**Crane-hung vacuum lifter for glass panes**

**Who needs it**
- Glaziers who set large panes with a site crane. Carrying and turning them by hand is slow and dangerous.

**What it must do**
- Carry 600 kg in the crane's single hook. The hook needs a 25 mm bar with 60 mm clear.
- Let fitters turn the pane through a full circle and tilt it from upright to flat by hand.
- Lock the rotation at least every 45°, with the pane's centre up to 50 mm off the lifter's.
- Fit panes from 2.6 x 1.5 m at full load. Without tools, strip down for 300 kg panes from 1.3 x 1.1 m.

**Safety**
- EN 13155: hold twice the rated load at the vacuum where the warning starts, at every tilt.
- No single leak may drop the pane.
- After a power failure, warn, and stay above the warning level for five minutes.
- A knock or a dead battery must never release the pane.

**Limits**
- Mass: 105 kg at most, ready for 600 kg.
- Folded for its crate: 230 mm deep at most, gripping face included.
- Eight hours' work on one charge, from an ordinary European mains socket.
- Rain, dust and wet glass; sites up to 1,000 m above the sea.
- The empty lifter can be slung for loading.

**Business**
- 120 a year, at a middle price.
- The maker is a small steel fabricator. The tooling budget covers one simple mould and no casting or press tools.

---

**How much grip 600 kg needs**

The pane weighs 5.9 kN. Flat, suction carries it directly. Upright, only friction does. Worst is about 27° off upright, where suction must hold part of the weight and still press for friction: with friction of 0.5, that takes 2.24 times the load. I work at 0.65 to 0.68 bar below the atmosphere and warn at 0.60.

A pad with a 300 mm lip seals on at least 294 mm, which gives 0.0679 m² x 60 kPa = 4.1 kN at the warning level. Twice the load needs 11.8 x 2.24 / 4.1, or about 6.5 pads, so six are too few. "No single leak" calls for two separate circuits with equal halves, so I take eight. They hold 2.5 times the load, and four of them still 1.2 times.

**Reaching a wide pane, then a small one**

A fixed frame for a 2.6 m pane cannot grip a 1.3 m one. So four pads sit on a compact body, within 1,113 x 908 mm, and four on removable extensions. All eight then span 2,316 x 1,346 mm.

Four extensions with one pad each, at the first station, would span only 1.7 m. Two long ones on a diagonal, with two pads each, reach further with half the tubes. The price is a frame that twists under a flat pane, and two pane corners that overhang. How thin a pane can bear that when flat has yet to be calculated.

Each extension is a 60 x 60 x 2 mm S355 tube. Its pads, 736 N each, stand 145 and 465 mm beyond the socket's mouth: 450 N·m over 8.7 cm³ is 52 MPa. Stainless shims leave 0.8 mm of play in the 62 mm bore, so an outer pad may sag about 3 mm. Its 10 mm of float takes that up. Ball-lock pins hold extensions and pads, so no tools are needed.

**A frame that is also the vacuum reserve**

Separate tanks would add mass and joints. Instead, the two 80 x 70 x 3 mm cross members are welded shut and hold 2.2 litres each, one per circuit. An 8 mm centre plate joins them, and the bays beside it hold the equipment. Small gussets in the bays' inner corners lead the twist into the cross members; I estimate about 10 kN there, still to be tested.

**Where the hook hangs**

To hang a pane plumb, the hook would have to sit above the glass. A tall pane's upper edge is in the way there, so the hook stays 140 mm in front of the glass. An upright 600 kg pane then leans: its centre lies about 137 mm behind and 660 mm below the hook, which is 12°, plus 4° between frame and arm; the lifter's own mass takes off about 1°. A higher hook would lean less but make a longer lifter.

Flat, the pane should hang level. The tilt pin is therefore 34 mm above the hub, and the hook 34 mm in front of that pin. At 90° the pane's centre comes directly under the hook.

The arm is a 60 x 60 x 3 mm tube. Upright, the pull passes about 120 mm from its axis at the top of the side plates: 6.8 kN x 0.12 m over about 12 cm³ is 68 MPa. Folded, its front is 205 mm from the glass.

**Tilting without a motor**

A powered spindle would add mass, cost and wiring across a joint, so tilt is by hand. The moment at the tilt pin is 5.89 kN x 0.106 m = 624 N·m. A latch takes it on a pin 73 mm above the pivot, with 8.5 kN. The latch is of 450 HB wear plate, and its pins push through its own pivot, so it cannot be opened until the moment is off it. It also holds the flat position. The 20 mm tilt pin sits in double shear in bronze bushes.

The handle reaches 0.52 m below the pivot. It serves for about 75 kg (78 N·m, 150 N). For 600 kg and a pane 2.5 m high, two fitters push with 250 N each at the lower edge. At 1.5 m high they would need 400 N each, so there the crane tilts the pane with that edge on blocks. Once the latch is open, only the fitters hold the 624 N·m; if they slip, the lower edge swings at them. A hand-cranked, self-locking spindle must tilt the pane instead, and hold it throughout; its mass and folded depth are to be worked out.

**Turning a pane that hangs off one side**

A slewing ring would be heavy and costly for slow turning by hand. A 42CrMo4 shaft with 40 and 30 mm journals runs in two flanged bronze bushes. The pane hangs 76 mm from the rear bush's middle, and the bushes are 33 mm apart, so they carry about 19.4 and 13.5 kN, some 20 MPa each. At the shaft's step the bending is about 115 MPa without the notch; the corner is drawn sharp, so it must get a radius and the peak stress be worked out. With greased friction of 0.15, turning takes about 90 N·m, or 180 N at half a metre.

A 50 mm offset puts 294 N·m on the lock. A 12 mm pin drops into one of twelve holes at 88 mm radius and takes 3.3 kN; it bends over 6.5 mm, at 133 MPa. It is of hardened stainless steel, and its pocket is drained.

**Holding and releasing the vacuum**

Solenoid valves would depend on the battery. A hand slide valve stays where it is put, and one grip works both circuits. To release, the fitter pulls a sprung plunger, then slides the grip down 14 mm.

One 12 V, 42 W pump feeds both reservoirs, each through its own check valve. Switches start it at 0.65 bar and stop it at 0.68. Two more, on the pad lines in the left bay, start sounder and lamp below 0.60. A 9 V block keeps the warning alive if the main supply fails while the pads hold a pane.

**Hoses and wires that never cross the hub**

Pump, battery, valve and gauges all turn with the frame. Nothing crosses either joint, so rotation is endless. Inner hoses of 6 mm and the pump's wires pass from bay to bay through two ducts behind the centre plate. Coiled 8 mm hoses run outside to the pads from self-sealing couplers. Those of the middle pads pass behind their tubes, clear of the arm.

**What 120 a year allows**

Plates are laser-cut, tubes sawn and drilled, and the frame welded. Its shaft seat and index holes are finished after welding, which distorts them. Shaft, pins and bushes are turned. The hub carrier is milled from C45 bar, since a casting would need a pattern. The one mould goes to the pad rubbers, 960 a year. The frame's covers are bent or flat aluminium sheet. Pump, battery, charger, gauges, switches, couplers, fittings and ball-lock pins are bought.

**Building and servicing it**

The frame is welded, leak-tested and coated first. The carrier goes on its shaft with one washer and an M12 screw; then come the equipment, covers, arm, extensions and pads. Battery and filters sit behind side covers with four screws each. A hose loop lets each cover lift far enough to reach its gauge fitting.

**Check against the brief**

- Twice the load at every tilt: 5.5 times flat by suction; 2.5 times at the worst tilt, at an assumed friction of 0.5. To be tested on wet glass, with a proof load. Wet surfaces are usually reckoned at 0.2 to 0.3; below 0.39 eight pads miss this and four drop the pane. At 0.39 four would hold just the load, with nothing left for a jolt, so the pads must get a tread proven to keep 0.5 wet.
- Single leak: four pads hold 1.2 times at the worst tilt, at the same assumed friction. To be tested, above all with the red circuit alone, whose pads lie along one diagonal.
- Five minutes without power: at worst the power fails at 0.65 bar, just before the pump would start. Each circuit may then lose 2.2 l x 0.05 bar, or 0.022 bar·l a minute. To be tested. Sounder and lamp draw 55 mA, so five minutes take 5 mAh of the 9 V block's roughly 500; their circuit needs a test too.
- No accidental release: met at the valve, which takes two actions and no power. With a dead battery, leakage still limits the time, so the pane must be set down once the warning sounds.
- Rotation and lock: met, every 30°, with a 50 mm offset. Such a pane takes up to 380 N·m to turn, so the fitters push at its edge.
- Tilt by hand: flat is met for a centred pane, but an offset of 50 mm leaves it up to 4° off level; upright is missed by 15° at full load. Is that lean acceptable on your sites, or is a longer lifter that leans less worth it? A heavy pane cannot be tilted safely by hand until the spindle is in.
- Pane sizes: met, with 2,316 x 1,346 mm and 1,113 x 908 mm over the pads. Stripped, 300 kg loads each of four pads as 600 kg loads each of eight, but a leak then leaves only two, on a diagonal, so the grip and leak tests must be repeated in that state.
- Hook: met, 25 mm bar and 60 mm clear.
- Folded depth: 205 mm without the tilt spindle, which has 25 mm left.
- Mass: I aimed at 84 kg; the pieces add up to an estimated 92 kg, which leaves 13 of the 105 for the tilt spindle.
- Eight hours: the battery's 7 Ah hold for a 20-hour discharge; at the pump's 3.5 A it lasts about 1.3 hours, a sixth of the day. To be tested; if the pump runs longer, the battery must grow. The mains socket is met, with a Europlug on the charger's lead.
- 1,000 m: met; the pump still reaches about 0.73 bar after its check valve, well above the warning level. In a deep low, with 0.05 bar less air, it reaches about 0.69. With its stop at 0.70 it would then run on and drain the battery, so it stops at 0.68, while the start stays at 0.65 for the five minutes without power.
- Rain and dust: missed, as the covers have no gasket and rain can reach the control board. The covers need a foam seal and a rim for it along the cross members; how the seal crosses the sockets' rounded corners is to be worked out, then a test. Open vents behind the board would let rain in too, so theirs is a membrane that still lets air through. The slots round the valve's pipes are filled with silicone once the valve is on. The pump blows up to 30 l/min into the right bay; once the covers are sealed, only the membranes let that air out, so whether they pass enough is to be worked out too.
- Slinging: met, upright from the two top lugs, of which even one would bear the 0.9 kN at 4 MPa beside its hole; the other two are on the left side.
- Price: not costed; that must be done for 120 a year before release.

The weak spots are the 15° lean at full load, the twisting frame, and pads whose springs help them seat but do not share out the load. My holding sums assume equal shares, so the worst pad's load must be worked out before the proof load.

The model that follows does not show the tilt spindle, the radius at the shaft's step, the pads' new tread or the covers' seal yet. Release waits for the tilt spindle, the proof on wet glass, the sealed bays, your answer on the lean and the other tests and calculations named above.

design.py (build123d, millimetres) builds the pieces and their assembly, and ends with product, the parts list, where each made piece names the folder of its shop programs. Its other words: bodies: what moves as one, the first standing still; joins: how the copies of a body hold; joints: a tree, each at 0 in the pose drawn; after: joints that move first; holds_by: the pair that keeps a setting, or hand, or load; stops: copies that meet at the end of a range; springs: their two ends; cables: drawn only; order: each copy with the way it comes from, and how far; show: about six seconds of the product at work; stands: false if it is held, hung or bolted down; mounted: what a wall, door or bench holds; comes_out: pulls right out; bends: pressed aside as the other moves; in_place: wound, tied or threaded where it sits; carries: the load of its use; yearly: how many are made in a year; spec: the ratings, loads, sizes and flows of such a product; turn: leaves its place by turning; drives: what moves each axis; tools: tool points with their payload. Part 1 of 3:

FILE: design.py
"""Crane-hung vacuum glass lifter for 600 kg: eight pads on two circuits, turned and tilted by hand.

Places are given as the operator sees them: right of the hub, up from the hub, and depth from the glass.
"""
from math import asin, atan2, cos, degrees, hypot, pi, radians, sin, tan

from build123d import *


# ---------------------------------------------------------------- sizes
CORE = {3: 2.5, 4: 3.3, 5: 4.2, 6: 5, 8: 6.8, 10: 8.5, 12: 10.2, 9.73: 8.8, 13.16: 11.8}  # tap drills
PITCH = {3: 0.5, 4: 0.7, 5: 0.8, 6: 1, 8: 1.25, 10: 1.5, 12: 1.75, 9.73: 0.907, 13.16: 1.337}
CLEAR = {3: 3.4, 4: 4.5, 5: 5.5, 6: 6.6, 8: 9, 10: 11, 12: 13}
G18, G14 = 9.73, 13.16  # pipe threads G1/8 and G1/4, ISO 228
RUN, PIN_PRESS = 0.04, 0.03  # play of a ground pin in a reamed hole, and its interference there
JOURNAL, PRESS = 0.1, 0.05  # play and interference of a bush; pressing takes up half of that play
END_PLAY = 0.7  # between faces of rolled, coated stock
HUB_NECK, CHEEK_NECK, TAB_NECK, STEM_NECK = 16, 10, 3.5, 5  # plain mouths above threads: their screws stretch over more than a diameter

# Pad pattern
INNER_PAD = (406.5, 304)
SPREAD = 20
STATION = 320

# Body
BODY_X, BODY_UP, CORNER_X, CORNER_ANGLE = 375, 278, 245, 38
SIDE_UP = BODY_UP - (BODY_X - CORNER_X) * tan(radians(CORNER_ANGLE))
BACK, FACE = 39, 109
DEEP, MID = FACE - BACK, (BACK + FACE) / 2
TANK_W, TANK_WALL, TANK_R = 80, 3, 6
TANK_UP, RECESS_UP = BODY_UP - TANK_W / 2, BODY_UP - TANK_W
CAP_T, CAP_W = 10, 88
TANK_X, CAP_UP = CORNER_X - CAP_T, TANK_UP + 2
CAP_SCREW = 24
DOUBLER = (75, 54, 6)
TANK_PORTS = [(215, 17), (202, -17), (-205, 0)]  # along and across the inner face
BOSS_D, BOSS_H, BOSS_PILOT, BOSS_PILOT_H = 22, 12, 17, 2
PLUG_X, PLUG_D, PLUG_H, PLUG_HOLE = 125, 14, 5, 17  # a drain plug in each reservoir's outer face
RECESS_X, RECESS_T = 167, 4
PLATE_BACK, PLATE_T, PLATE_CORNER = 54, 8, 28
PLATE_FACE = PLATE_BACK + PLATE_T
INDEX_R, INDEX_HOLES, INDEX_HOLE = 88, 12, 12.5
DUCT_W, DUCT_H, DUCT_WALL, DUCT_R, DUCT_UP = 30, PLATE_BACK - BACK, 1.5, 3, 140
SHEET, SHEET_R, FLOOR_T = 3, 3, 2
FLOOR = BACK - FLOOR_T
WALL_X = BODY_X - 1
TAB_L, TAB_W, TAB_T = 20, 18, 8
GUSSET_UP = 165  # its middle, where it takes a cover screw
GUSSET_L = 2 * (RECESS_UP - GUSSET_UP)
COVER_SCREWS = [(x, way * up) for x, up in ((RECESS_X + RECESS_T + TAB_L / 2, GUSSET_UP), (WALL_X - SHEET - TAB_L / 2, 80)) for way in (1, -1)]
COVER_T, COVER_X, SEAM = 2, 170, 1
STRIP_LIP, STRIP_LIP_BACK = 158, BACK + 2
GAUGE, GAUGE_HOLE, GAUGE_RING, GAUGE_SCREW_R = (310, 150), 64, 86, 37.5  # gauge of 63 mm with a three-hole flange

# Sockets, extensions, lugs and handle
SOCKET, SOCKET_WALL, SOCKET_R, SOCKET_END = 70, 4, 8, 175
SOCKET_START = -(INNER_PAD[0] - CORNER_X) / cos(radians(SPREAD))
EXTENSION, EXTENSION_WALL, EXTENSION_R, EXTENSION_START, EXTENSION_END = 60, 2, 4, 20, 690
LOCK_AT, LOCK_HOLE, PIN_D, PIN_HOLE = 135, 13, 12, 12.2
SLEEVE_D = 20
SHIM_T, SHIM_W, SHIM_START = 0.6, 40, EXTENSION_START + 3  # four of them leave 0.8 of play in the socket
LUG_T, LUG_R, LUG_H, LUG_FOOT, LUG_HOLE, LUG_DEPTH = 8, 24, 33, 56, 20, 92
LUG_OUTER, LUG_INNER = -120, 88
HANDLE_D, HANDLE_WALL, HANDLE_R = 30, 2, 60
HANDLE_DEPTH = FACE + HANDLE_D / 2
HANDLE_HALF = [(152, -486), (503, -202), (503, 208), (380, 322)]
HANDLE_PATH = [(-x, up) for x, up in reversed(HANDLE_HALF)] + HANDLE_HALF

# Hub
ROOT_D, NOSE_D, BUSH_WALL, BUSH_FLANGE = 40, 30, 3, 2
FLANGE_D, FLANGE_T, FLANGE_SCREW_R = 86, 8, 32
CARRIER_W, CARRIER_T, CARRIER_TOP, CARRIER_STEP, CARRIER_FOOT, LOCK_T = 56, 56, 122, -42, -134, 40
HEAD_T, HEAD_STEP = 75, 24  # the carrier's head, between the side plates
CARRIER_BACK = PLATE_FACE + BUSH_FLANGE
CARRIER_FACE, LOCK_FACE = CARRIER_BACK + CARRIER_T, CARRIER_BACK + LOCK_T
ROOT_L, NOSE_L = 24, 22
SHAFT_END = CARRIER_FACE + BUSH_FLANGE + END_PLAY
HUB_WASHER_D, HUB_WASHER_T, HUB_DOWEL_R = 42, 8, 10.5
INDEX_D, INDEX_GUIDE, INDEX_ROOM, INDEX_COLLAR, INDEX_LIFT, INDEX_STEM = 12, 14, 20, 3, 9, 8
INDEX_BUSH_D, INDEX_FLOOR, INDEX_PLAY, DRAIN_D = 16, INDEX_GUIDE - BUSH_FLANGE, 0.15, 4
INDEX_COLLAR_D, INDEX_FLATS = 17, 14
LOCK_COVER_T, LOCK_COVER_L = 3, 88
LOCK_SCREWS = [(x, up) for x in (-18, 18) for up in (-54, -122)]
INDEX_SPRING = dict(wire=1.2, outer=15, active_coils=5, free_length=35, fitted_length=LOCK_T - INDEX_GUIDE - INDEX_COLLAR)

# Suspension arm; pairs are (depth, up)
ARM, ARM_WALL, ARM_R, ARM_DEPTH, ARM_FOOT, ARM_TOP = 60, 3, 6, 175, 82, 588
TILT, TILT_D, TILT_BUSH_D, TILT_BUSH_L, TILT_FLANGE = (106, 34), 20, 24, 18, 1.2
HOOK, HOOK_D = (140, 655), 25
PLATE = 8
PLATE_X = ARM / 2 + PLATE
SIDE_TOP, SIDE_INSET, SIDE_R, NOTCH_R = 228, 3, 40, 28
STOP_R, STOP_ANGLE, STOP_D, STOP_L = 36, 58, 14, 94  # from the pivot
HANG, FLAT = 4, 90  # tilts at which the latch holds; at 0 the arm is folded to the frame for its crate
CHEEK_W, CHEEK_KNEE, CHEEK_PINS, SPARE_HOLES, CHEEK_PIN_D, CHEEK_HOLE = 52, 562, (475, 550), (400, 437.5), 16, 16.5
CHEEK_WASHER = (10.5, 25, 4)  # DIN 7349, thick enough to bridge the cheek's hole
LATCH, LATCH_D, LATCH_T, LATCH_GAP, LATCH_OPEN = (ARM_DEPTH, 107), 16, 6, 0.8, 12
LATCH_X = PLATE_X + LATCH_GAP + LATCH_T
NOSE_DROP = 5  # the latch's back falls toward its nose, which so passes the turning recess walls when open
CATCH, CATCH_D, CATCH_L, FINGER_PLAY = (105, LATCH[1]), 16, 94, 0.5
GRIP, GRIP_D, GRIP_END, SPACER_D, SLOT_W = (165, 210), 20, 155, 16, 19
GRIP_ARM = hypot(GRIP[0] - LATCH[0], GRIP[1] - LATCH[1])
GRIP_OPEN = LATCH[0] + GRIP_ARM * sin(asin((GRIP[0] - LATCH[0]) / GRIP_ARM) + radians(LATCH_OPEN))
SLOT = (GRIP[0], GRIP_OPEN - (SLOT_W - SPACER_D) / 2)
WIRE, COIL_R, COIL_PITCH, COIL_WRAP, COIL_LEGS, COIL_FREE = 2.5, 10.5, 3, 16 * 360 - 30, (110, 29.5), 120

# Pads
PAD_D, PAD_HUB_D, PAD_RIM_D, PAD_RIM_T, PAD_BACK, PAD_T = 300, 180, 260, 4, 7, 15
PAD_TOP = PAD_BACK + PAD_T
HUB_HEIGHT = INNER_PAD[1] + 2 * STATION * sin(radians(SPREAD)) + PAD_D / 2
PAD_PORT, PAD_POCKET_D, PAD_POCKET = (56, 52), 21, 11
PAD_BOLTS = [(x, y) for x in (-22, 22) for y in (-63, 63)]
PAD_RIBS, PAD_CHANNELS = (35, 60, 95, 118), 8
FLOAT = 10
SADDLE_L, SADDLE_W, SADDLE_R, SADDLE_T = 88, 160, 16, 4
SADDLE_BACK = PAD_TOP + FLOAT
SADDLE_FACE = SADDLE_BACK + SADDLE_T
EAR_Y, EAR_T, EAR_FOOT, EAR_R, EAR_TAB = SOCKET / 2 + 1, 6, 56, 15, 20
PAD_GRIP = 2 * (EAR_Y + EAR_T)
PAD_PIN_L, ARM_PIN_L = 85, 75  # clamping lengths of the ball-lock pins
GUIDE_D, GUIDE_PLAY, GUIDE_THREAD, GUIDE_FLANGE, GUIDE_FLANGE_T, GUIDE_HEAD = 14, 0.4, 14, 22, 3.5, 13
PAD_SPRING = dict(wire=1.4, outer=20, active_coils=3, free_length=30, fitted_length=FLOAT + PAD_POCKET)

# Slide valve: one grip works a 3/2 valve for each circuit
VALVE_X, STEM_D, STEM_END, VALVE_STROKE = 437, 32, 80, 14
VALVE_GRIP_L, VALVE_GRIP_D, VALVE_WAIST = 2 * STEM_END - VALVE_STROKE, 46, 41
VENT_SEALS = (26, -52)  # each circuit has three seals, one stroke apart
SEALS = [z + k * VALVE_STROKE for z in VENT_SEALS for k in range(3)]
SEAL_ROOT, SEAL_GROOVE, SEAL_LAND, RELIEF_D = 28.4, 2.8, 7, 30
BYPASS_D, BYPASS_L, BYPASS_RAMP = 35, 11, 3  # the ramps lead the seals in and out
PASSAGE_D, PASSAGE_Y, CROSS_D, VENT_BELOW, VALVE_SCREW_X, STEM_THREAD = 5, 7.5, 4, 19, 11.5, 15
PLUNGER_UP, PLUNGER_D, PLUNGER_THREAD, PLUNGER_LIFT = -12, 5, (8, 0.75), 5.5  # behind the grip
NOTCH_W, NOTCH_D, FIRST_NOTCH_D, FIRST_NOTCH = 5.4, 21, 26, 8  # the stem's grooves for the plunger
BRACKET_W, BRACKET_R, BRACKET_STUD, PIPE_UP, PIPE_END = 44, 14, 55, 100, 356

# Equipment in the bays
COUPLER_UP, COUPLER_OFF = 148, 20
MANIFOLD_X, MANIFOLD_IN, MANIFOLD_OUT, MANIFOLD_D, MANIFOLD_PORT, SENSOR_MANIFOLD_X = 28, 22, 13, 60, 19, 35
TEE_X, TEE_UP = WALL_X - SHEET - MANIFOLD_PORT, COUPLER_UP - MANIFOLD_IN
PUMP_X, PUMP_MOUNT, PUMP_FEET = 218, 10, [(x, y) for x in (-30, 30) for y in (-58, 71)]
PUMP_HEAD, PUMP_IN, PUMP_OUT = 56, (43, 41), (23, 15)
FILTERS, FILTER_FEET = [(306, 10, 180), (332, -13, 0)], [(16, -12), (16, 12)]
BATTERY, BATTERY_FOAM = (94, 151, 65), 3  # sealed lead block, 12 V 7 Ah; the clamp squeezes the foam by a third
BATTERY_X = -(RECESS_X + RECESS_T + BATTERY[0] / 2)
CLAMP_T, CLAMP_W, CLAMP_FOOT, CLAMP_LIP, CLAMP_X = 2, 60, 24, (70, 24), BATTERY_X - 7
CLAMP_UP, CLAMP_H = BATTERY[1] / 2 + END_PLAY, BATTERY[2] + 2
CLAMP_HOLES = [(x, way * (CLAMP_UP + CLAMP_FOOT - 8)) for x in (-18, 18) for way in (1, -1)]
BOARD, BOARD_AT, BOARD_STANDOFF = (60, 140, 1.6), (-316, -6), 18
BOARD_BACK = FLOOR + BOARD_STANDOFF
BOARD_HOLES = [(x, y) for x in (-25, 25) for y in (-41, 41)]
PLUGS = {"J1": (14, -25), "J2": (-16, -25), "J3": (-2, -62), "J4": (14, -62), "J5": (17, 62), "J6": (17, 24), "J7": (-22, -62),
         "J8": (-16, 24), "J9": (-1, 24), "J10": (-20, 62), "J11": (-9, 62)}  # pin 1
PLUG_PITCHES = {"J1": 5.7, "J2": 5.5, "J3": 3.96, "J4": 3, "J7": 2}  # Molex Mega-Fit and Mini-Fit Jr., JST VH, Molex Micro-Fit, JST PH: none fits another's socket
SIGNAL_PITCH = 2.5  # the other plugs: JST XH, keyed
PEG_D, PEGS = 3, [(PLUGS["J1"][0] + 6, PLUGS["J1"][1] + way * 6.2) for way in (1, -1)]  # the Mega-Fit socket's two pegs
GLAND, GLAND_HOLE = (-245, -168), 12.5
VENTS, VENT_HOLE = [(-292, 55), (-292, -70)], (30, 24)  # they air the battery's bay
FUSE_AT = (-277, -8)
SOUNDER, LAMP, ALARM_NECK = (105, 60), (105, 95), 11  # up and depth on the left wall
SWITCH_UP, SWITCH_NECK, DISPLAY_UP = -35, 24, -98
DISPLAY_NECK, DISPLAY_SCREWS = 9, (16, -16)
CHARGER, CHARGER_STUD = (150, 60, 38), 83
HANK_AT = 90

RIGHT, LEFT, UP, DOWN, OUT, IN = (1, 0, 0), (-1, 0, 0), (0, 1, 0), (0, -1, 0), (0, 0, 1), (0, 0, -1)
STANDING, HANGING = (Align.CENTER, Align.CENTER, Align.MIN), (Align.CENTER, Align.CENTER, Align.MAX)


# ---------------------------------------------------------------- sketches and features
def polar(r, angle):
    return r * cos(radians(angle)), r * sin(radians(angle))


def off(start, r, angle):
    dx, dy = polar(r, angle)
    return start[0] + dx, start[1] + dy


def outline(corners, plane=Plane.XY):
    """A face through corners (x, y), or (x, y, radius) where it is rounded."""
    if sum(a[0] * b[1] - b[0] * a[1] for a, b in zip(corners, corners[1:] + corners[:1])) < 0:
        corners = corners[::-1]
    with BuildSketch(plane) as face:
        Polygon(*[c[:2] for c in corners], align=None)
        for c in corners:
            if len(c) > 2:
                fillet(face.vertices().sort_by_distance((c[0], c[1], 0))[0], c[2])
    return face.sketch


def half_section(corners):
    """Corners (radius, z) of a round piece."""
    return outline(corners, Plane.XZ)


def folded(line, t, r, plane=Plane.XY):
    """The edge of a sheet that follows a centre line, with the inside radius r at each bend."""
    ways = [(Vector(*b) - Vector(*a)).normalized() for a, b in zip(line, line[1:])]
    sides = {1: [], -1: []}
    for point, before, after in zip(line, ways[:1] + ways, ways + ways[-1:]):
        mitre = Vector(-(before + after).Y, (before + after).X) / (1 + before.dot(after))
        turn = before.cross(after).Z
        for side, corners in sides.items():
            corner = Vector(*point) + mitre * (side * t / 2)
            corners.append((corner.X, corner.Y) + (() if abs(turn) < 1e-6 else (r if turn * side > 0 else r + t,)))
    return outline(sides[1] + sides[-1][::-1], plane)


def hollow_section(w, h, wall, r, plane):
    with BuildSketch(plane) as face:
        RectangleRounded(w, h, r)
        RectangleRounded(w - 2 * wall, h - 2 * wall, r - wall, mode=Mode.SUBTRACT)
    return face.sketch


def hexagon(across_flats, z=0):
    with BuildSketch(Plane.XY.offset(z)) as face:
        RegularPolygon(across_flats / 2, 6, major_radius=False)
    return face.sketch


def holes(places, d, depth):
    """Holes that go down from each place."""
    with Locations(*places):
        Cylinder(d / 2, depth, align=HANGING, mode=Mode.SUBTRACT)


def tapped(places, d, depth, neck=0):
    """Blind threads, drilled one and a half pitches deeper than they are tapped. neck: so deep, the mouth is a clearance hole."""
    holes(places, d, depth)
    holes(places, CORE[d], depth + 1.5 * PITCH[d])
    if neck:
        holes(places, CLEAR[d], neck)


def facing(origin, way):
    return Plane(origin, z_dir=way)


def rod(origin, way, d, length):
    with Locations(facing(origin, way)):
        Cylinder(d / 2, length, align=STANDING)


def turned(profile):
    with BuildPart() as piece:
        revolve(half_section(profile), Axis.Z)
    return piece.part


def coil(spring):
    with BuildPart() as piece:
        Cylinder(spring["outer"] / 2, spring["fitted_length"], align=STANDING)
        Cylinder(spring["outer"] / 2 - spring["wire"], spring["fitted_length"], align=STANDING, mode=Mode.SUBTRACT)
    return piece.part


# ---------------------------------------------------------------- welded frame
FLANGE_SCREWS = [polar(FLANGE_SCREW_R, 45 + 90 * k) for k in range(4)]
INDEX_PLACES = [polar(INDEX_R, 360 * k / INDEX_HOLES) for k in range(INDEX_HOLES)]


def make_centre_plate():
    with BuildPart() as plate:
        with BuildSketch() as face:
            Rectangle(2 * RECESS_X, 2 * RECESS_UP)
            chamfer(face.vertices(), PLATE_CORNER)  # the open corners drain the recess
            Circle(ROOT_D / 2, mode=Mode.SUBTRACT)
            with Locations(*INDEX_PLACES):
                Circle(INDEX_HOLE / 2, mode=Mode.SUBTRACT)
            with Locations(*FLANGE_SCREWS):
                Circle(8 / 2, mode=Mode.SUBTRACT)
        extrude(amount=PLATE_T)
    return plate.part


def make_reservoir():
    """A cross member, welded tight: 2.2 litres of reserve for one circuit."""
    with BuildPart() as tube:
        extrude(hollow_section(TANK_W, DEEP, TANK_WALL, TANK_R, Plane.YZ), TANK_X, both=True)
        holes([facing((x, -TANK_W / 2, z), DOWN) for x, z in TANK_PORTS], BOSS_PILOT + 0.2, TANK_WALL)
        holes([facing((PLUG_X, TANK_W / 2, 0), UP)], G18, TANK_WALL)
    return tube.part


END_CAP_SCREWS = [(way * CAP_SCREW, DEEP / 2, CAP_T / 2) for way in (1, -1)]


def make_end_cap():
    with BuildPart() as cap:
        Box(CAP_W, DEEP, CAP_T, align=STANDING)
        tapped([facing(p, UP) for p in END_CAP_SCREWS], 4, 10)
    return cap.part


def make_doubler():
    with BuildPart() as plate:
        with BuildSketch():
            RectangleRounded(*DOUBLER[:2], 4)
        extrude(amount=DOUBLER[2])
    return plate.part


BOSS_PROFILE = [(BOSS_PILOT / 2 - 0.5, -BOSS_PILOT_H), (BOSS_PILOT / 2, 0.5 - BOSS_PILOT_H), (BOSS_PILOT / 2, 0), (BOSS_D / 2, 0), (BOSS_D / 2, BOSS_H)]


def make_port_boss():
    with BuildPart() as boss:
        revolve(half_section([(0, -BOSS_PILOT_H), *BOSS_PROFILE, (0, BOSS_H)]), Axis.Z)
        holes([(0, 0, BOSS_H)], G14, BOSS_H + BOSS_PILOT_H)
    return boss.part


def make_recess_wall():
    with BuildPart() as wall:
        with BuildSketch():
            Rectangle(2 * RECESS_UP, DEEP, align=(Align.CENTER, Align.MIN))
            with Locations((DUCT_UP, 0), (-DUCT_UP, 0)):
                Rectangle(DUCT_W + 1, 2 * DUCT_H + 1, mode=Mode.SUBTRACT)
        extrude(amount=RECESS_T)
    return wall.part


def make_duct():
    """Takes hoses and wires from bay to bay behind the centre plate."""
    with BuildPart() as duct:
        extrude(hollow_section(DUCT_W, DUCT_H, DUCT_WALL, DUCT_R, Plane.YZ), RECESS_X + RECESS_T, both=True)
    return duct.part


def floor_outline(side):
    half = [(RECESS_X, BODY_UP), (CORNER_X, BODY_UP), (BODY_X, SIDE_UP, 6)]
    return [(side * x, up, *r) for x, up, *r in half] + [(side * x, -up, *r) for x, up, *r in reversed(half)]


PUMP_STUDS = [(PUMP_X + x, y) for x, y in PUMP_FEET]
FILTER_STUDS = [(x + dx * cos(radians(turn)), up + dy) for x, up, turn in FILTERS for dx, dy in FILTER_FEET]
BATTERY_STUDS = [(CLAMP_X + x, y) for x, y in CLAMP_HOLES]
STANDOFFS = [(BOARD_AT[0] + x, BOARD_AT[1] + y) for x, y in BOARD_HOLES]
STANDOFF_HOLE = 4.2


def make_right_floor():
    with BuildPart() as floor:
        extrude(outline(floor_outline(1)), FLOOR_T)
        holes([(*p, FLOOR_T) for p in PUMP_STUDS + FILTER_STUDS], 4, FLOOR_T)
    return floor.part


def make_left_floor():
    with BuildPart() as floor:
        extrude(outline(floor_outline(-1)), FLOOR_T)
        holes([(*p, FLOOR_T) for p in BATTERY_STUDS], 4, FLOOR_T)
        holes([(*p, FLOOR_T) for p in STANDOFFS], STANDOFF_HOLE, FLOOR_T)
        holes([(*p, FLOOR_T) for p in (GLAND, FUSE_AT)], GLAND_HOLE, FLOOR_T)
        with BuildSketch():
            with Locations(*VENTS):
                RectangleRounded(*VENT_HOLE, 2)
        extrude(amount=FLOOR_T, mode=Mode.SUBTRACT)
    return floor.part


# The outer walls turn in at the corners and end against the sockets.
WALL_BEND = 90 - CORNER_ANGLE
WALL_MID = WALL_X - SHEET / 2
WALL_UP = SIDE_UP - (BODY_X - WALL_MID) * tan(radians(WALL_BEND / 2))
_below_socket = (INNER_PAD[1] - WALL_UP) * cos(radians(SPREAD)) - (INNER_PAD[0] - WALL_MID) * sin(radians(SPREAD)) - SOCKET / 2
WALL_LEG = (_below_socket - SHEET / 2 * cos(radians(SPREAD + CORNER_ANGLE))) / sin(radians(SPREAD + CORNER_ANGLE))
COUPLER_HOLES = [(a * COUPLER_UP, b * COUPLER_OFF, 14) for a in (1, -1) for b in (1, -1)]
LEFT_WALL_HOLES = COUPLER_HOLES + [(SWITCH_UP, 0, 16.5), (DISPLAY_UP, 0, DISPLAY_NECK + 0.5)]
LEFT_WALL_HOLES += [(DISPLAY_UP + x, 0, CLEAR[3]) for x in DISPLAY_SCREWS] + [(up, depth - MID, 12.5) for up, depth in (SOUNDER, LAMP)]
RIGHT_WALL_HOLES = COUPLER_HOLES + [(way * BRACKET_STUD, 0, CLEAR[5]) for way in (1, -1)]
PIPE_SLOT = (2 * PASSAGE_Y + 12.5, 12.5)


def outer_wall(round_holes, slots=()):
    """The flat lies in XY, outer face down; X runs up the body."""
    dx, dz = polar(WALL_LEG, WALL_BEND)
    line = [(-WALL_UP - dx, SHEET / 2 + dz), (-WALL_UP, SHEET / 2), (WALL_UP, SHEET / 2), (WALL_UP + dx, SHEET / 2 + dz)]
    with BuildPart() as wall:
        extrude(folded(line, SHEET, SHEET_R, Plane.XZ), DEEP / 2, both=True)
        with BuildSketch():
            for x, y, d in round_holes:
                with Locations((x, y)):
                    Circle(d / 2)
            for x in slots:
                with Locations((x, 0)):
                    SlotOverall(*PIPE_SLOT, rotation=90)
        extrude(amount=SHEET, mode=Mode.SUBTRACT)
    return wall.part


def make_left_wall():
    return outer_wall(LEFT_WALL_HOLES)


def make_right_wall():
    return outer_wall(RIGHT_WALL_HOLES, (PIPE_UP, -PIPE_UP))


def make_cover_tab():
    with BuildPart() as tab:
        extrude(outline([(-TAB_L / 2, -TAB_W / 2), (TAB_L / 2, -TAB_W / 2, 6), (TAB_L / 2, TAB_W / 2, 6), (-TAB_L / 2, TAB_W / 2)]), TAB_T)
        holes([(0, 0, TAB_T)], 5, TAB_T)
        holes([(0, 0, TAB_T)], CLEAR[5], TAB_NECK)
    return tab.part


def make_corner_gusset():
    """Leads the pull in a recess wall's front edge into the cross member's face, and takes a cover screw.

    The groove at the tube's corner is welded full over its whole width; the seams under the covers are ground flush.
    """
    with BuildPart() as gusset:
        Box(TAB_L, GUSSET_L, TAB_T, align=STANDING)
        holes([(0, 0, TAB_T)], 5, TAB_T)
        holes([(0, 0, TAB_T)], CLEAR[5], TAB_NECK)
    return gusset.part


def make_socket():
    """X runs outward from the inner pad's pin; the mitre butts against the cross member's cap."""
    with BuildPart() as tube:
        extrude(hollow_section(SOCKET, SOCKET, SOCKET_WALL, SOCKET_R, Plane.YZ.offset(SOCKET_END)), SOCKET_START - SOCKET - SOCKET_END)
        split(bisect_by=facing((SOCKET_START, 0, 0), (*polar(1, -SPREAD), 0)))
        holes([facing((x, SOCKET / 2, 0), UP) for x in (0, LOCK_AT)], PIN_HOLE, SOCKET)
    return tube.part


def eye(foot, height, r, hole=0):
    """A round eye on a wider foot, with straight flanks."""
    with BuildSketch() as face:
        with BuildLine():
            lean = degrees(atan2(height, foot / 2) + asin(r / hypot(foot / 2, height)))
            x, y = polar(r, 90 - lean)
            Polyline((-x, height + y), (-foot / 2, 0), (foot / 2, 0), (x, height + y))
            ThreePointArc((x, height + y), (0, height + r), (-x, height + y))
        make_face()
        if hole:
            with Locations((0, height)):
                Circle(hole / 2, mode=Mode.SUBTRACT)
    return face.sketch


def make_sling_lug():
    with BuildPart() as lug:
        extrude(eye(LUG_FOOT, LUG_H, LUG_R, LUG_HOLE), LUG_T, dir=OUT)
    return lug.part


def make_handle():
    with BuildPart() as handle:
        with BuildLine() as path:
            FilletPolyline(*HANDLE_PATH, radius=HANDLE_R)
        with BuildSketch(facing(path.wire() @ 0, path.wire() % 0)):
            Circle(HANDLE_D / 2)
            Circle(HANDLE_D / 2 - HANDLE_WALL, mode=Mode.SUBTRACT)
        sweep(path=path.wire())
    return handle.part


# ---------------------------------------------------------------- covers
GAUGE_SCREWS = [polar(GAUGE_SCREW_R, 90 + 120 * k) for k in range(3)]


def make_side_cover():
    """The right one; turned over, it is the left one."""
    half = [(COVER_X, RECESS_UP - SEAM), (CORNER_X + SEAM, RECESS_UP - SEAM, 1), (CORNER_X + SEAM, BODY_UP - SEAM), (BODY_X, SIDE_UP, 6)]
    with BuildPart() as cover:
        extrude(outline(half + [(x, -up, *r) for x, up, *r in reversed(half)]), COVER_T)
        holes([(*GAUGE, COVER_T)], GAUGE_HOLE, COVER_T)
        holes([(GAUGE[0] + x, GAUGE[1] + y, COVER_T) for x, y in GAUGE_SCREWS], CLEAR[3], COVER_T)
        holes([(*p, COVER_T) for p in COVER_SCREWS], CLEAR[5], COVER_T)
    return cover.part


STRIP_SCREWS = [(a * (TANK_X + CAP_T / 2), CAP_UP + b * CAP_SCREW) for a in (1, -1) for b in (1, -1)]
STRIP_EDGE = BODY_UP - COVER_T


def strip(plug, studs=()):
    """Covers a cross member's face, and folds over its outer side between the doublers."""
    line = [(RECESS_UP, COVER_T / 2), (BODY_UP + COVER_T / 2, COVER_T / 2), (BODY_UP + COVER_T / 2, STRIP_LIP_BACK - FACE)]
    with BuildPart() as cover:
        extrude(folded(line, COVER_T, COVER_T, Plane.YZ), STRIP_LIP, both=True)
        extrude(outline([(-CORNER_X, RECESS_UP), (CORNER_X, RECESS_UP), (CORNER_X, STRIP_EDGE), (-CORNER_X, STRIP_EDGE)]), COVER_T)
        holes([(*p, COVER_T) for p in STRIP_SCREWS], CLEAR[4], COVER_T)
        for x, d in [(plug, PLUG_HOLE)] + [(x, 4) for x in studs]:
            holes([facing((x, BODY_UP + COVER_T, MID - FACE), UP)], d, COVER_T)
    return cover.part


def make_upper_strip():
    return strip(PLUG_X)


def make_lower_strip():
    return strip(-PLUG_X, (CHARGER_STUD, -CHARGER_STUD))


def make_gauge_ring():
    with BuildPart() as ring:
        with BuildSketch():
            Circle(GAUGE_RING / 2)
            Circle(GAUGE_HOLE / 2, mode=Mode.SUBTRACT)
            with Locations(*GAUGE_SCREWS):
                Circle(CLEAR[3] / 2, mode=Mode.SUBTRACT)
        extrude(amount=COVER_T)
    return ring.part


# ---------------------------------------------------------------- hub, index lock and tilt joint
SHAFT_L, SHAFT_STEP = SHAFT_END - PLATE_BACK, CARRIER_BACK + ROOT_L - PLATE_BACK - 1
NOSE_R, ROOT_R = (NOSE_D - JOURNAL) / 2, (ROOT_D - JOURNAL) / 2
SHAFT_PROFILE = [(NOSE_R - 1, SHAFT_L), (NOSE_R, SHAFT_L - 1), (NOSE_R, SHAFT_STEP), (ROOT_R - 1, SHAFT_STEP),
                 (ROOT_R, SHAFT_STEP - 1), (ROOT_R, 0), (FLANGE_D / 2, 0), (FLANGE_D / 2, -FLANGE_T)]
HUB_THREAD, HUB_DOWEL_DEPTH, SINK_D = 36, 8, 18


def make_hub_shaft():
    with BuildPart() as shaft:
        revolve(half_section([(0, SHAFT_L), *SHAFT_PROFILE, (0, -FLANGE_T)]), Axis.Z)
        tapped([(0, 0, SHAFT_L)], 12, HUB_THREAD, HUB_NECK)
        holes([(0, -HUB_DOWEL_R, SHAFT_L)], 4, HUB_DOWEL_DEPTH)
        with Locations(*[facing((*p, -FLANGE_T), IN) for p in FLANGE_SCREWS]):
            CounterSinkHole(CLEAR[8] / 2, SINK_D / 2, FLANGE_T, 90)
    return shaft.part


def bush_profile(bore, outer, length, flange_d, flange_t):
    """The flange's bearing face is at z = 0, the sleeve points up."""
    r, out = bore / 2, (outer + PRESS) / 2
    return [(out - 0.5, length), (out, length - 1), (out, 0), (flange_d / 2, 0), (flange_d / 2, -flange_t), (r + 0.5, -flange_t), (r, 0.5 - flange_t), (r, length - 0.5), (r + 0.5, length)]


ROOT_BUSH = bush_profile(ROOT_D, ROOT_D + 2 * BUSH_WALL, ROOT_L - 0.5, 54, BUSH_FLANGE)
NOSE_BUSH = bush_profile(NOSE_D, NOSE_D + 2 * BUSH_WALL, NOSE_L, 44, BUSH_FLANGE)
TILT_BUSH = bush_profile(TILT_D, TILT_BUSH_D, TILT_BUSH_L, 30, TILT_FLANGE)
INDEX_BUSH = bush_profile(INDEX_D, INDEX_BUSH_D, INDEX_FLOOR - 0.5, INDEX_ROOM - 1, BUSH_FLANGE)


def make_root_bush():
    return turned(ROOT_BUSH)


def make_nose_bush():
    return turned(NOSE_BUSH)


def make_tilt_bush():
    return turned(TILT_BUSH)


def make_index_bush():
    return turned(INDEX_BUSH)


def make_hub_washer():
    """A dowel turns it with the shaft, so that the hub cannot undo its screw; the screw's head keeps the dowel in."""
    with BuildPart() as washer:
        Cylinder(HUB_WASHER_D / 2, HUB_WASHER_T, align=STANDING)
        holes([(0, 0, HUB_WASHER_T)], CLEAR[12], HUB_WASHER_T)
        holes([(0, -HUB_DOWEL_R, HUB_WASHER_T)], 4.2, HUB_WASHER_T)
    return washer.part


STOP = off(TILT, STOP_R, STOP_ANGLE)
CARRIER_CROSS = [(TILT, TILT_BUSH_D), (CATCH, CATCH_D), (STOP, STOP_D)]
LEAD_IN = 0.5
DRAIN = (0, CARRIER_FOOT, INDEX_FLOOR + DRAIN_D / 2 + 0.5)  # lets rain out of the spring's pocket


def make_hub_carrier():
    """Its back is at z = 0, the hub's axis is Z."""
    side = [(CARRIER_FOOT, 0), (CARRIER_TOP, 0), (CARRIER_TOP, HEAD_T), (HEAD_STEP, HEAD_T), (HEAD_STEP, CARRIER_T),
            (CARRIER_STEP, CARRIER_T), (CARRIER_STEP, LOCK_T), (CARRIER_FOOT, LOCK_T)]
    with BuildPart() as block:
        extrude(outline(side, Plane.YZ), CARRIER_W / 2, both=True)
        seats = [(facing((0, 0, 0), IN), ROOT_D + 2 * BUSH_WALL, ROOT_L), (facing((0, 0, CARRIER_T), OUT), NOSE_D + 2 * BUSH_WALL, CARRIER_T)]
        seats += [(facing((way * CARRIER_W / 2, up, depth - CARRIER_BACK), (way, 0, 0)), d, CARRIER_W / 2) for (depth, up), d in CARRIER_CROSS for way in (1, -1)]
        for mouth, d, depth in seats:
            with Locations(mouth):
                CounterSinkHole(d / 2, d / 2 + LEAD_IN, depth, 90)
        holes([(0, -INDEX_R, LOCK_T)], INDEX_BUSH_D, LOCK_T)
        holes([(0, -INDEX_R, LOCK_T)], INDEX_ROOM, LOCK_T - INDEX_FLOOR)
        holes([facing(DRAIN, DOWN)], DRAIN_D, -CARRIER_FOOT - INDEX_R)
        tapped([(*p, LOCK_T) for p in LOCK_SCREWS], 4, 9)
    return block.part


def cross_pin(d, length):
    r, z = (d + PIN_PRESS) / 2, length / 2
    return [(r - 0.5, z), (r, z - 1.5), (r, 1.5 - z), (r - 0.5, -z)]


CATCH_PIN, STOP_PIN = cross_pin(CATCH_D, CATCH_L), cross_pin(STOP_D, STOP_L)


def make_catch_pin():
    return turned([(0, CATCH_L / 2), *CATCH_PIN, (0, -CATCH_L / 2)])


def make_stop_pin():
    return turned([(0, STOP_L / 2), *STOP_PIN, (0, -STOP_L / 2)])


def make_lock_cover():
    with BuildPart() as cover:
        with BuildSketch():
            with Locations((0, -INDEX_R)):
                RectangleRounded(CARRIER_W, LOCK_COVER_L, 3)
                Circle((INDEX_STEM + 0.4) / 2, mode=Mode.SUBTRACT)
            with Locations(*LOCK_SCREWS):
                Circle(CLEAR[4] / 2, mode=Mode.SUBTRACT)
        extrude(amount=LOCK_COVER_T)
    return cover.part


# The index pin's collar is at z = 0; its shoulder meets the cover at full lift.
INDEX_NOSE = CARRIER_BACK + INDEX_GUIDE - PLATE_BACK
INDEX_SHOULDER = LOCK_T - INDEX_GUIDE - INDEX_LIFT
KNOB_SEAT, KNOB_THREAD = LOCK_T - INDEX_GUIDE + LOCK_COVER_T + 1, 10
INDEX_TAIL = [(2.3, KNOB_SEAT + KNOB_THREAD), (3, KNOB_SEAT + KNOB_THREAD - 0.7), (3, KNOB_SEAT), (INDEX_STEM / 2, KNOB_SEAT), (INDEX_STEM / 2, INDEX_SHOULDER),
              (5.5, INDEX_SHOULDER), (5.5, INDEX_COLLAR), (INDEX_COLLAR_D / 2, INDEX_COLLAR), (INDEX_COLLAR_D / 2, 0)]
INDEX_HEAD = [((INDEX_D - INDEX_PLAY) / 2, 0), ((INDEX_D - INDEX_PLAY) / 2, 1.5 - INDEX_NOSE), (INDEX_D / 2 - 1, -INDEX_NOSE)]


def relieved(profile, d, shoulder, way=1):
    """A round piece with an undercut where its thread meets the shoulder."""
    with BuildPart() as piece:
        revolve(half_section(profile), Axis.Z)
        root, end = relief(d)[0] / 2, shoulder + way * relief(d)[1]
        revolve(half_section([(root, shoulder), (d / 2, shoulder), (d / 2, end), (root, end)]), Axis.Z, mode=Mode.SUBTRACT)
    return piece.part


def relief(d):
    """Diameter and width of a thread's undercut."""
    return round(d - 1.5 * PITCH[d], 1), {6: 1.5, 8: 2, 10: 2.5, 12: 2.7}[d]


def make_index_pin():
    """A spanner holds it by two flats on its collar while the knob is tightened."""
    with BuildPart() as pin:
        add(relieved([(0, KNOB_SEAT + KNOB_THREAD), *INDEX_TAIL, *INDEX_HEAD, (0, -INDEX_NOSE)], 6, KNOB_SEAT))
        with BuildSketch():
            with GridLocations(0, INDEX_FLATS + INDEX_COLLAR_D, 1, 2):
                Rectangle(INDEX_COLLAR_D, INDEX_COLLAR_D)
        extrude(amount=INDEX_COLLAR, mode=Mode.SUBTRACT)
    return pin.part


def make_index_spring():
    return coil(INDEX_SPRING)


# The tilt pin's M12 end takes a washer and a lock nut against its shoulder; a key in its head holds it meanwhile.
TILT_GRIP, TILT_R, TILT_HEAD, WASHER_LAND = 2 * (PLATE_X + END_PLAY), (TILT_D - JOURNAL) / 2, (29, 6), 2
TILT_TIP, TILT_KEY, TILT_KEY_DEPTH = TILT_GRIP + 20, 10, 6
TILT_PIN = [(4.8, TILT_TIP), (6, TILT_TIP - 1.2), (6, TILT_GRIP), (TILT_R - 0.5, TILT_GRIP), (TILT_R, TILT_GRIP - 0.5), (TILT_R, 0), (TILT_HEAD[0] / 2, 0), (TILT_HEAD[0] / 2, -TILT_HEAD[1])]


def make_tilt_pin():
    with BuildPart() as pin:
        add(relieved([(0, TILT_TIP), *TILT_PIN, (0, -TILT_HEAD[1])], 12, TILT_GRIP + WASHER_LAND))
        holes([facing((0, 0, -TILT_HEAD[1]), IN)], TILT_KEY, TILT_KEY_DEPTH + 1)
        extrude(hexagon(TILT_KEY, -TILT_HEAD[1]), TILT_KEY_DEPTH, mode=Mode.SUBTRACT)
    return pin.part


# ---------------------------------------------------------------- suspension arm: X is depth, Y is up
def grip_slot():
    with BuildSketch() as face:
        with Locations((sum(SLOT) / 2, GRIP[1])):
            SlotCenterToCenter(SLOT[1] - SLOT[0], SLOT_W)
    return face.sketch


def make_arm_tube():
    with BuildPart() as tube:
        extrude(hollow_section(ARM, ARM, ARM_WALL, ARM_R, Plane((ARM_DEPTH, ARM_FOOT, 0), RIGHT, UP)), ARM_TOP - ARM_FOOT)
        holes([(ARM_DEPTH, up, ARM / 2) for up in CHEEK_PINS + SPARE_HOLES], CHEEK_HOLE, ARM)
        holes([(*LATCH, ARM / 2)], LATCH_D + 1, ARM)
        extrude(grip_slot(), ARM / 2, both=True, mode=Mode.SUBTRACT)
    return tube.part


def make_side_plate():
    """The notch round the pivot runs on the stop pin, and ends the tilt folded and flat."""
    (x, y), corner = TILT, off(off(TILT, STOP_D / 2, STOP_ANGLE - 90), STOP_D / 2, STOP_ANGLE + 180)
    back, front = ARM_DEPTH - ARM / 2 + SIDE_INSET, ARM_DEPTH + ARM / 2 - SIDE_INSET
    rise = (back - corner[0]) * tan(radians(STOP_ANGLE))
    upper = [corner, (back, corner[1] + rise, 20), (back, SIDE_TOP, 5), (front, SIDE_TOP, 5), (front, y - SIDE_R, 22), (x, y - SIDE_R)]
    with BuildPart() as plate:
        with BuildSketch():
            with Locations(TILT):
                Circle(SIDE_R)
            with Locations(corner):
                Rectangle(2 * SIDE_R, 2 * SIDE_R, STOP_ANGLE, align=Align.MIN, mode=Mode.SUBTRACT)
            with Locations(TILT):
                Circle(NOTCH_R)
            add(outline(upper))
            add(grip_slot(), mode=Mode.SUBTRACT)
        extrude(amount=PLATE)
        holes([(*TILT, PLATE)], TILT_D, PLATE)
        holes([(*LATCH, PLATE)], LATCH_D, PLATE)
    return plate.part


def make_hook_cheek():
    knee = (ARM_DEPTH, CHEEK_KNEE)
    with BuildPart() as cheek:
        with BuildSketch():
            for end in ((ARM_DEPTH, CHEEK_PINS[0]), HOOK):
                SlotCenterPoint(((end[0] + knee[0]) / 2, (end[1] + knee[1]) / 2), end, CHEEK_W)
        extrude(amount=PLATE)
        holes([(*HOOK, PLATE)] + [(ARM_DEPTH, up, PLATE) for up in CHEEK_PINS], CHEEK_HOLE, PLATE)
    return cheek.part


# Axle and pins end below the cheeks' faces, so that the screws clamp the cheeks on the axle's shoulders and on the tube, whose walls bear 20 N m on each.
HOOK_END = PLATE_X - END_PLAY
HOOK_HALF = [(CHEEK_PIN_D / 2 - 0.5, HOOK_END), (CHEEK_PIN_D / 2, HOOK_END - 0.5), (CHEEK_PIN_D / 2, ARM / 2), (HOOK_D / 2, ARM / 2)]
END_THREAD, CHEEK_THREAD = 20, 28


def make_hook_axle():
    """The crane's hook takes it between the cheeks: 25 mm across, 60 mm clear."""
    with BuildPart() as axle:
        revolve(half_section([(0, HOOK_END), *HOOK_HALF, *[(r, -z) for r, z in reversed(HOOK_HALF)], (0, -HOOK_END)]), Axis.Z)
        tapped([facing((0, 0, way * HOOK_END), (0, 0, way)) for way in (1, -1)], 10, CHEEK_THREAD, CHEEK_NECK)
    return axle.part


# The hanging frame stands HANG off the arm. That leaves 74 mm from the hook axle's centre to the passing sockets
# (a 2 t hook, tip toward the glass, reaches 51) and 36 mm or more for fingers between handle and arm.
JAW = CATCH[0] - CATCH_D / 2 - (CATCH[1] - TILT[1]) * sin(radians(HANG))
STOP_FLAT = off(TILT, STOP_R, STOP_ANGLE + FLAT)
FINGER_AIM = degrees(atan2(LATCH[1] - STOP_FLAT[1], LATCH[0] - STOP_FLAT[0]))
FINGER = off(STOP_FLAT, STOP_D / 2 + FINGER_PLAY, FINGER_AIM)


def make_latch_plate():
    """Upright, its jaw drops behind the catch pin; flat, its finger drops behind the stop pin. Each has a ramp that rides over its pin.

    Both pins push through the latch's pivot, so that it cannot be opened until the pane's moment, 630 N m at full load, is taken off it.
    The handle serves for that up to 75 kg. A heavier pane would take two fitters at its lower edge (250 N each for 600 kg, 2.5 m high),
    who alone hold it once the latch is open. So a self-locking spindle, not drawn yet, must tilt and hold it instead.
    """
    (x, y), r, nose = LATCH, CATCH_D / 2, JAW - 21
    finger = [(CATCH[0] + 22, y + r, 12), (CATCH[0] + 30, y - 17, 12), (*off(FINGER, 9, FINGER_AIM + 90), 3), (*off(FINGER, 5, FINGER_AIM - 90), 1.5),
              (TILT[0], STOP[1] + 4, 30), (STOP[0] + 4, STOP[1] + 13, 30), (x - 15, y - 19, 20)]
    corners = [(JAW, y - 6, 1), (JAW, y + r, r - 1), *finger, (x + 19, y - 19, 18), (GRIP[0] + 15, GRIP[1] + 15, 14),
               (GRIP[0] - 15, GRIP[1] + 15, 14), (GRIP[0] - 15, y + 36, 12), (nose, y + 36 - NOSE_DROP, 16), (nose, y + 12, 4), (JAW - 5, y - 6, 2)]
    with BuildPart() as plate:
        extrude(outline(corners), LATCH_T)
        holes([(*LATCH, LATCH_T)], LATCH_D + 0.1, LATCH_T)
        holes([(*GRIP, LATCH_T)], CLEAR[10], LATCH_T)
    return plate.part


SPACER_END, AXLE_END = PLATE_X + LATCH_GAP, LATCH_X + END_PLAY


def tapped_bar(d, end, depth=END_THREAD, neck=0):
    with BuildPart() as bar:
        Cylinder(d / 2, 2 * end)
        chamfer(bar.edges().filter_by(GeomType.CIRCLE), 0.5)
        tapped([facing((0, 0, way * end), (0, 0, way)) for way in (1, -1)], 10, depth, neck)
    return bar.part


def make_cheek_pin():
    return tapped_bar(CHEEK_PIN_D, HOOK_END, CHEEK_THREAD, CHEEK_NECK)


def make_latch_spacer():
    return tapped_bar(SPACER_D, SPACER_END)


def make_latch_axle():
    return tapped_bar(LATCH_D - RUN, AXLE_END)


GRIP_STUD, GRIP_L, GRIP_KEY = 20, GRIP_END - LATCH_X, 8
GRIP_PROFILE = [(4, GRIP_STUD), (5, GRIP_STUD - 1), (5, 0), (GRIP_D / 2, 0), (GRIP_D / 2, 1.5 - GRIP_L), (GRIP_D / 2 - 1.5, -GRIP_L)]


def make_latch_grip():
    with BuildPart() as grip:
        add(relieved([(0, GRIP_STUD), *GRIP_PROFILE, (0, -GRIP_L)], 10, 0))
        holes([facing((0, 0, -GRIP_L), IN)], GRIP_KEY, GRIP_KEY + 1)  # for the key that tightens it
        extrude(hexagon(GRIP_KEY, -GRIP_L), GRIP_KEY, mode=Mode.SUBTRACT)
    return grip.part


# The latch spring's long leg presses the spacer back, its short leg bears on the tube's wall.
COIL_START = 180 + degrees(asin((LATCH[0] - GRIP[0]) / GRIP_ARM) - asin((COIL_R + (SPACER_D + WIRE) / 2) / GRIP_ARM))
COIL_H = COIL_PITCH * COIL_WRAP / 360
COIL_ENDS = [Vector(*polar(COIL_R, COIL_START), 0), Vector(*polar(COIL_R, COIL_START + COIL_WRAP), COIL_H)]
COIL_WAYS = [Vector(*polar(1, COIL_START - 90)), Vector(*polar(1, COIL_START + COIL_WRAP + 90))]
COIL_TIPS = [end + way * leg for end, way, leg in zip(COIL_ENDS, COIL_WAYS, COIL_LEGS)]


def make_latch_spring():
    with BuildPart() as spring:
        with BuildSketch(Plane.XZ):
            with Locations((COIL_R, COIL_H / 2)):
                SlotCenterToCenter(COIL_H, WIRE, rotation=90)
        revolve(axis=Axis.Z)
        for end, way, leg in zip(COIL_ENDS, COIL_WAYS, COIL_LEGS):
            rod(end, way, WIRE - 0.02, leg)
    return spring.part


# ---------------------------------------------------------------- extensions and pads
def make_extension():
    with BuildPart() as tube:
        extrude(hollow_section(EXTENSION, EXTENSION, EXTENSION_WALL, EXTENSION_R, Plane.YZ.offset(EXTENSION_START)), EXTENSION_END - EXTENSION_START)
        holes([facing((LOCK_AT, EXTENSION / 2, 0), UP)], LOCK_HOLE, EXTENSION)
        holes([facing((k * STATION, EXTENSION / 2, 0), UP) for k in (1, 2)], SLEEVE_D + 0.2, EXTENSION)
    return tube.part


def make_extension_shim():
    """Stainless, welded round its edge on each face of the extension's inner end."""
    with BuildPart() as shim:
        with BuildSketch():
            with Locations(((SHIM_START + SOCKET_END) / 2, 0)):
                RectangleRounded(SOCKET_END - SHIM_START, SHIM_W, 8)
            with Locations((LOCK_AT, 0)):
                Circle(LOCK_HOLE / 2 + 1, mode=Mode.SUBTRACT)
        extrude(amount=SHIM_T)
    return shim.part


def make_pin_sleeve():  # as long as a socket is wide, so that every pad fits every station
    with BuildPart() as sleeve:
        Cylinder(SLEEVE_D / 2, SOCKET)
        holes([(0, 0, SOCKET / 2)], PIN_HOLE, SOCKET)
    return sleeve.part


PORT_THREAD, PAD_INLET = 8, 6
SCREEN_SEAT = PAD_TOP - PORT_THREAD - 1.5 * PITCH[G18]  # the elbow shuts the screen in

def make_pad_back():
    """z is the depth from the glass, as on the pad's rubber."""
    rim = PAD_BACK + PAD_RIM_T
    with BuildPart() as back:
        revolve(half_section([(0, PAD_BACK), (PAD_RIM_D / 2, PAD_BACK), (PAD_RIM_D / 2, rim), (PAD_HUB_D / 2, rim), (PAD_HUB_D / 2, PAD_TOP), (0, PAD_TOP)]), Axis.Z)
        holes([(0, 0, PAD_TOP)], PAD_POCKET_D, PAD_POCKET)
        holes([(*p, PAD_TOP) for p in PAD_BOLTS], 8, PAD_T)  # tapped through; the rubber closes them
        tapped([(*PAD_PORT, PAD_TOP)], G18, PORT_THREAD)
        holes([(*PAD_PORT, PAD_TOP)], PAD_INLET, PAD_T)
    return back.part


def make_pad_rubber():
    """Vulcanised round the back's rim. Ribs carry the glass; channels lead the air across them to the port."""
    lip, hub, rim, rim_top, face = PAD_D / 2, PAD_HUB_D / 2, PAD_RIM_D / 2, PAD_BACK + PAD_RIM_T, PAD_BACK - 3
    section = [(7, face), (lip - 16, face, 20), (lip - 3, 0), (lip, 0), (lip, 2), (lip - 11, 9, 4), (lip - 14, 17, 7), (hub + 8, PAD_TOP - 1, 40), (hub, PAD_TOP - 1),
               (hub, rim_top), (rim, rim_top), (rim, PAD_BACK), (7, PAD_BACK)]
    with BuildPart() as rubber:
        for r in PAD_RIBS:
            revolve(half_section([(r - 4, face), (r - 3, face - 2), (r + 3, face - 2), (r + 4, face)]), Axis.Z)
        with PolarLocations(0, PAD_CHANNELS // 2, angular_range=180):
            Box(PAD_D, 6, 2 * face, mode=Mode.SUBTRACT)
        revolve(half_section(section), Axis.Z)
        holes([(*PAD_PORT, PAD_BACK)], 13, PAD_BACK)
    return rubber.part


def make_pad_saddle():
    with BuildPart() as plate:
        with BuildSketch():
            RectangleRounded(SADDLE_L, SADDLE_W, SADDLE_R)
            with Locations(*PAD_BOLTS):
                Circle((GUIDE_D + GUIDE_PLAY) / 2, mode=Mode.SUBTRACT)
            with Locations((0, EAR_Y + EAR_T / 2), (0, -EAR_Y - EAR_T / 2)):
                Rectangle(EAR_TAB + 0.5, EAR_T + 0.5, mode=Mode.SUBTRACT)
        extrude(amount=SADDLE_T)
    return plate.part


def make_saddle_ear():
    with BuildPart() as ear:
        with BuildSketch():
            add(eye(EAR_FOOT, MID - SADDLE_FACE, EAR_R, PIN_HOLE))
            Rectangle(EAR_TAB, SADDLE_T - 0.5, align=(Align.CENTER, Align.MAX))
        extrude(amount=EAR_T, dir=OUT)
    return ear.part


# The guide bolt's shoulder seats on the pad's back at z = 0; its flange carries the pane.
# Its M8 stud is tightened to 20 N m (10 kN), which keeps the shoulder shut up to a bending moment of 23 N m.
GUIDE_L = FLOAT + SADDLE_T
GUIDE_TOP, GUIDE_KEY, GUIDE_KEY_DEPTH = GUIDE_L + 6, 6, 5
GUIDE_SHANK = [(3.1, -GUIDE_THREAD), (4, 0.9 - GUIDE_THREAD), (4, 0), (GUIDE_D / 2, 0), (GUIDE_D / 2, GUIDE_L), (GUIDE_FLANGE / 2, GUIDE_L), (GUIDE_FLANGE / 2, GUIDE_L + GUIDE_FLANGE_T)]
GUIDE_CROWN = [(GUIDE_HEAD / 2, GUIDE_L + GUIDE_FLANGE_T), (GUIDE_HEAD / 2, GUIDE_TOP - 1), (GUIDE_HEAD / 2 - 1, GUIDE_TOP)]


def make_guide_bolt():
    with BuildPart() as bolt:
        add(relieved([(0, -GUIDE_THREAD), *GUIDE_SHANK, *GUIDE_CROWN, (0, GUIDE_TOP)], 8, 0, -1))
        holes([(0, 0, GUIDE_TOP)], GUIDE_KEY, GUIDE_KEY_DEPTH + 1)
        extrude(hexagon(GUIDE_KEY, GUIDE_TOP), -GUIDE_KEY_DEPTH, mode=Mode.SUBTRACT)
    return bolt.part


def make_pad_spring():
    return coil(PAD_SPRING)


# ---------------------------------------------------------------- slide valve, manifolds, battery clamp, board
# Each circuit's pad port lies between its lower two seals, its reservoir port between the upper two.
# Grip down: the bypass spans the lowest seal and vents the pads. Grip up: it spans the middle one and joins pads and reservoir.
STEM_R = (STEM_D - 0.1) / 2
RELIEFS = [(a + SEAL_LAND / 2, b - SEAL_LAND / 2) for z in VENT_SEALS for a, b in ((z - VENT_BELOW - 6, z), (z, z + VALVE_STROKE), (z + VALVE_STROKE, z + 2 * VALVE_STROKE))]
PASSAGES = [(end, side, z + VALVE_STROKE * (1 + side / 2)) for end, z in zip((1, -1), VENT_SEALS) for side in (1, -1)]  # +Y: reservoir, -Y: pads
# The grip's plunger drops into a groove at each end of the stroke, and into a shallow one before the vacuum comes on.
# So the pads are vented only by two actions: pull the plunger's knob, then slide the grip down.
NOTCHES = [(d, PLUNGER_UP + low - NOTCH_W / 2, PLUNGER_UP + high + NOTCH_W / 2)
           for d, low, high in ((NOTCH_D, 0, 0), (FIRST_NOTCH_D, FIRST_NOTCH, VALVE_STROKE), (NOTCH_D, VALVE_STROKE, VALVE_STROKE))]


def make_valve_stem():
    with BuildPart() as stem:
        Cylinder(STEM_R, 2 * STEM_END)
        chamfer(stem.edges().filter_by(GeomType.CIRCLE), 0.5)
        for d, low, high in [(RELIEF_D, *r) for r in RELIEFS] + [(SEAL_ROOT, z - SEAL_GROOVE / 2, z + SEAL_GROOVE / 2) for z in SEALS] + NOTCHES:
            revolve(half_section([(d / 2, low), (STEM_D, low), (STEM_D, high), (d / 2, high)]), Axis.Z, mode=Mode.SUBTRACT)
        for end, side, z in PASSAGES:
            mouth = facing((0, side * PASSAGE_Y, end * STEM_END), (0, 0, end))
            tapped([mouth], G18, PORT_THREAD)
            holes([mouth], PASSAGE_D, STEM_END - end * z + CROSS_D / 2)
            holes([facing((0, side * STEM_R, z), (0, side, 0))], CROSS_D, STEM_R - PASSAGE_Y)
            tapped([facing((side * VALVE_SCREW_X, 0, end * STEM_END), (0, 0, end))], 4, STEM_THREAD, STEM_NECK)
    return stem.part


GRIP_LOW, GRIP_HIGH, GRIP_RIM = -STEM_END, VALVE_GRIP_L - STEM_END, 5
VENT_HOLES = [z - VENT_BELOW for z in VENT_SEALS]


def ramped_groove(z, length):
    half = [(STEM_D / 2, length / 2), (BYPASS_D / 2, length / 2 - BYPASS_RAMP)]
    return [(r, z + dz) for r, dz in half] + [(r, z - dz) for r, dz in reversed(half)]


BYPASSES = [ramped_groove(z, BYPASS_L) for z in VENT_SEALS]
PLUNGER_RELIEF = ramped_groove(PLUNGER_UP, PLUNGER_THREAD[0] + 2 * BYPASS_RAMP + 1)  # keeps the tapped hole's edge off the seals as the grip goes on


def make_valve_grip():
    r, waist, bore, middle = VALVE_GRIP_D / 2, VALVE_WAIST / 2, STEM_D / 2, (GRIP_LOW + GRIP_HIGH) / 2
    low, high = GRIP_LOW + GRIP_RIM, GRIP_HIGH - GRIP_RIM
    with BuildPart() as grip:
        with BuildSketch(Plane.XZ):
            with BuildLine():
                Polyline((waist, high - 4), (r, high), (r, GRIP_HIGH), (bore + 0.5, GRIP_HIGH), (bore, GRIP_HIGH - 1.5),
                         (bore, GRIP_LOW + 1.5), (bore + 0.5, GRIP_LOW), (r, GRIP_LOW), (r, low), (waist, low + 4))
                ThreePointArc((waist, low + 4), (r, middle), (waist, high - 4))
            make_face()
        revolve(axis=Axis.Z)
        for groove in (*BYPASSES, PLUNGER_RELIEF):
            revolve(half_section([(0, groove[0][1]), *groove, (0, groove[-1][1])]), Axis.Z, mode=Mode.SUBTRACT)
        holes([facing((-r, 0, z), LEFT) for z in VENT_HOLES], CROSS_D, r)
        holes([facing((0, r, PLUNGER_UP), UP)], PLUNGER_THREAD[0], r)
    return grip.part


BRACKET_AXIS = VALVE_X - WALL_X
BRACKET_H, BRACKET_SLOT = BRACKET_AXIS + 20, (2 * PASSAGE_Y + 13.6, 13.6)
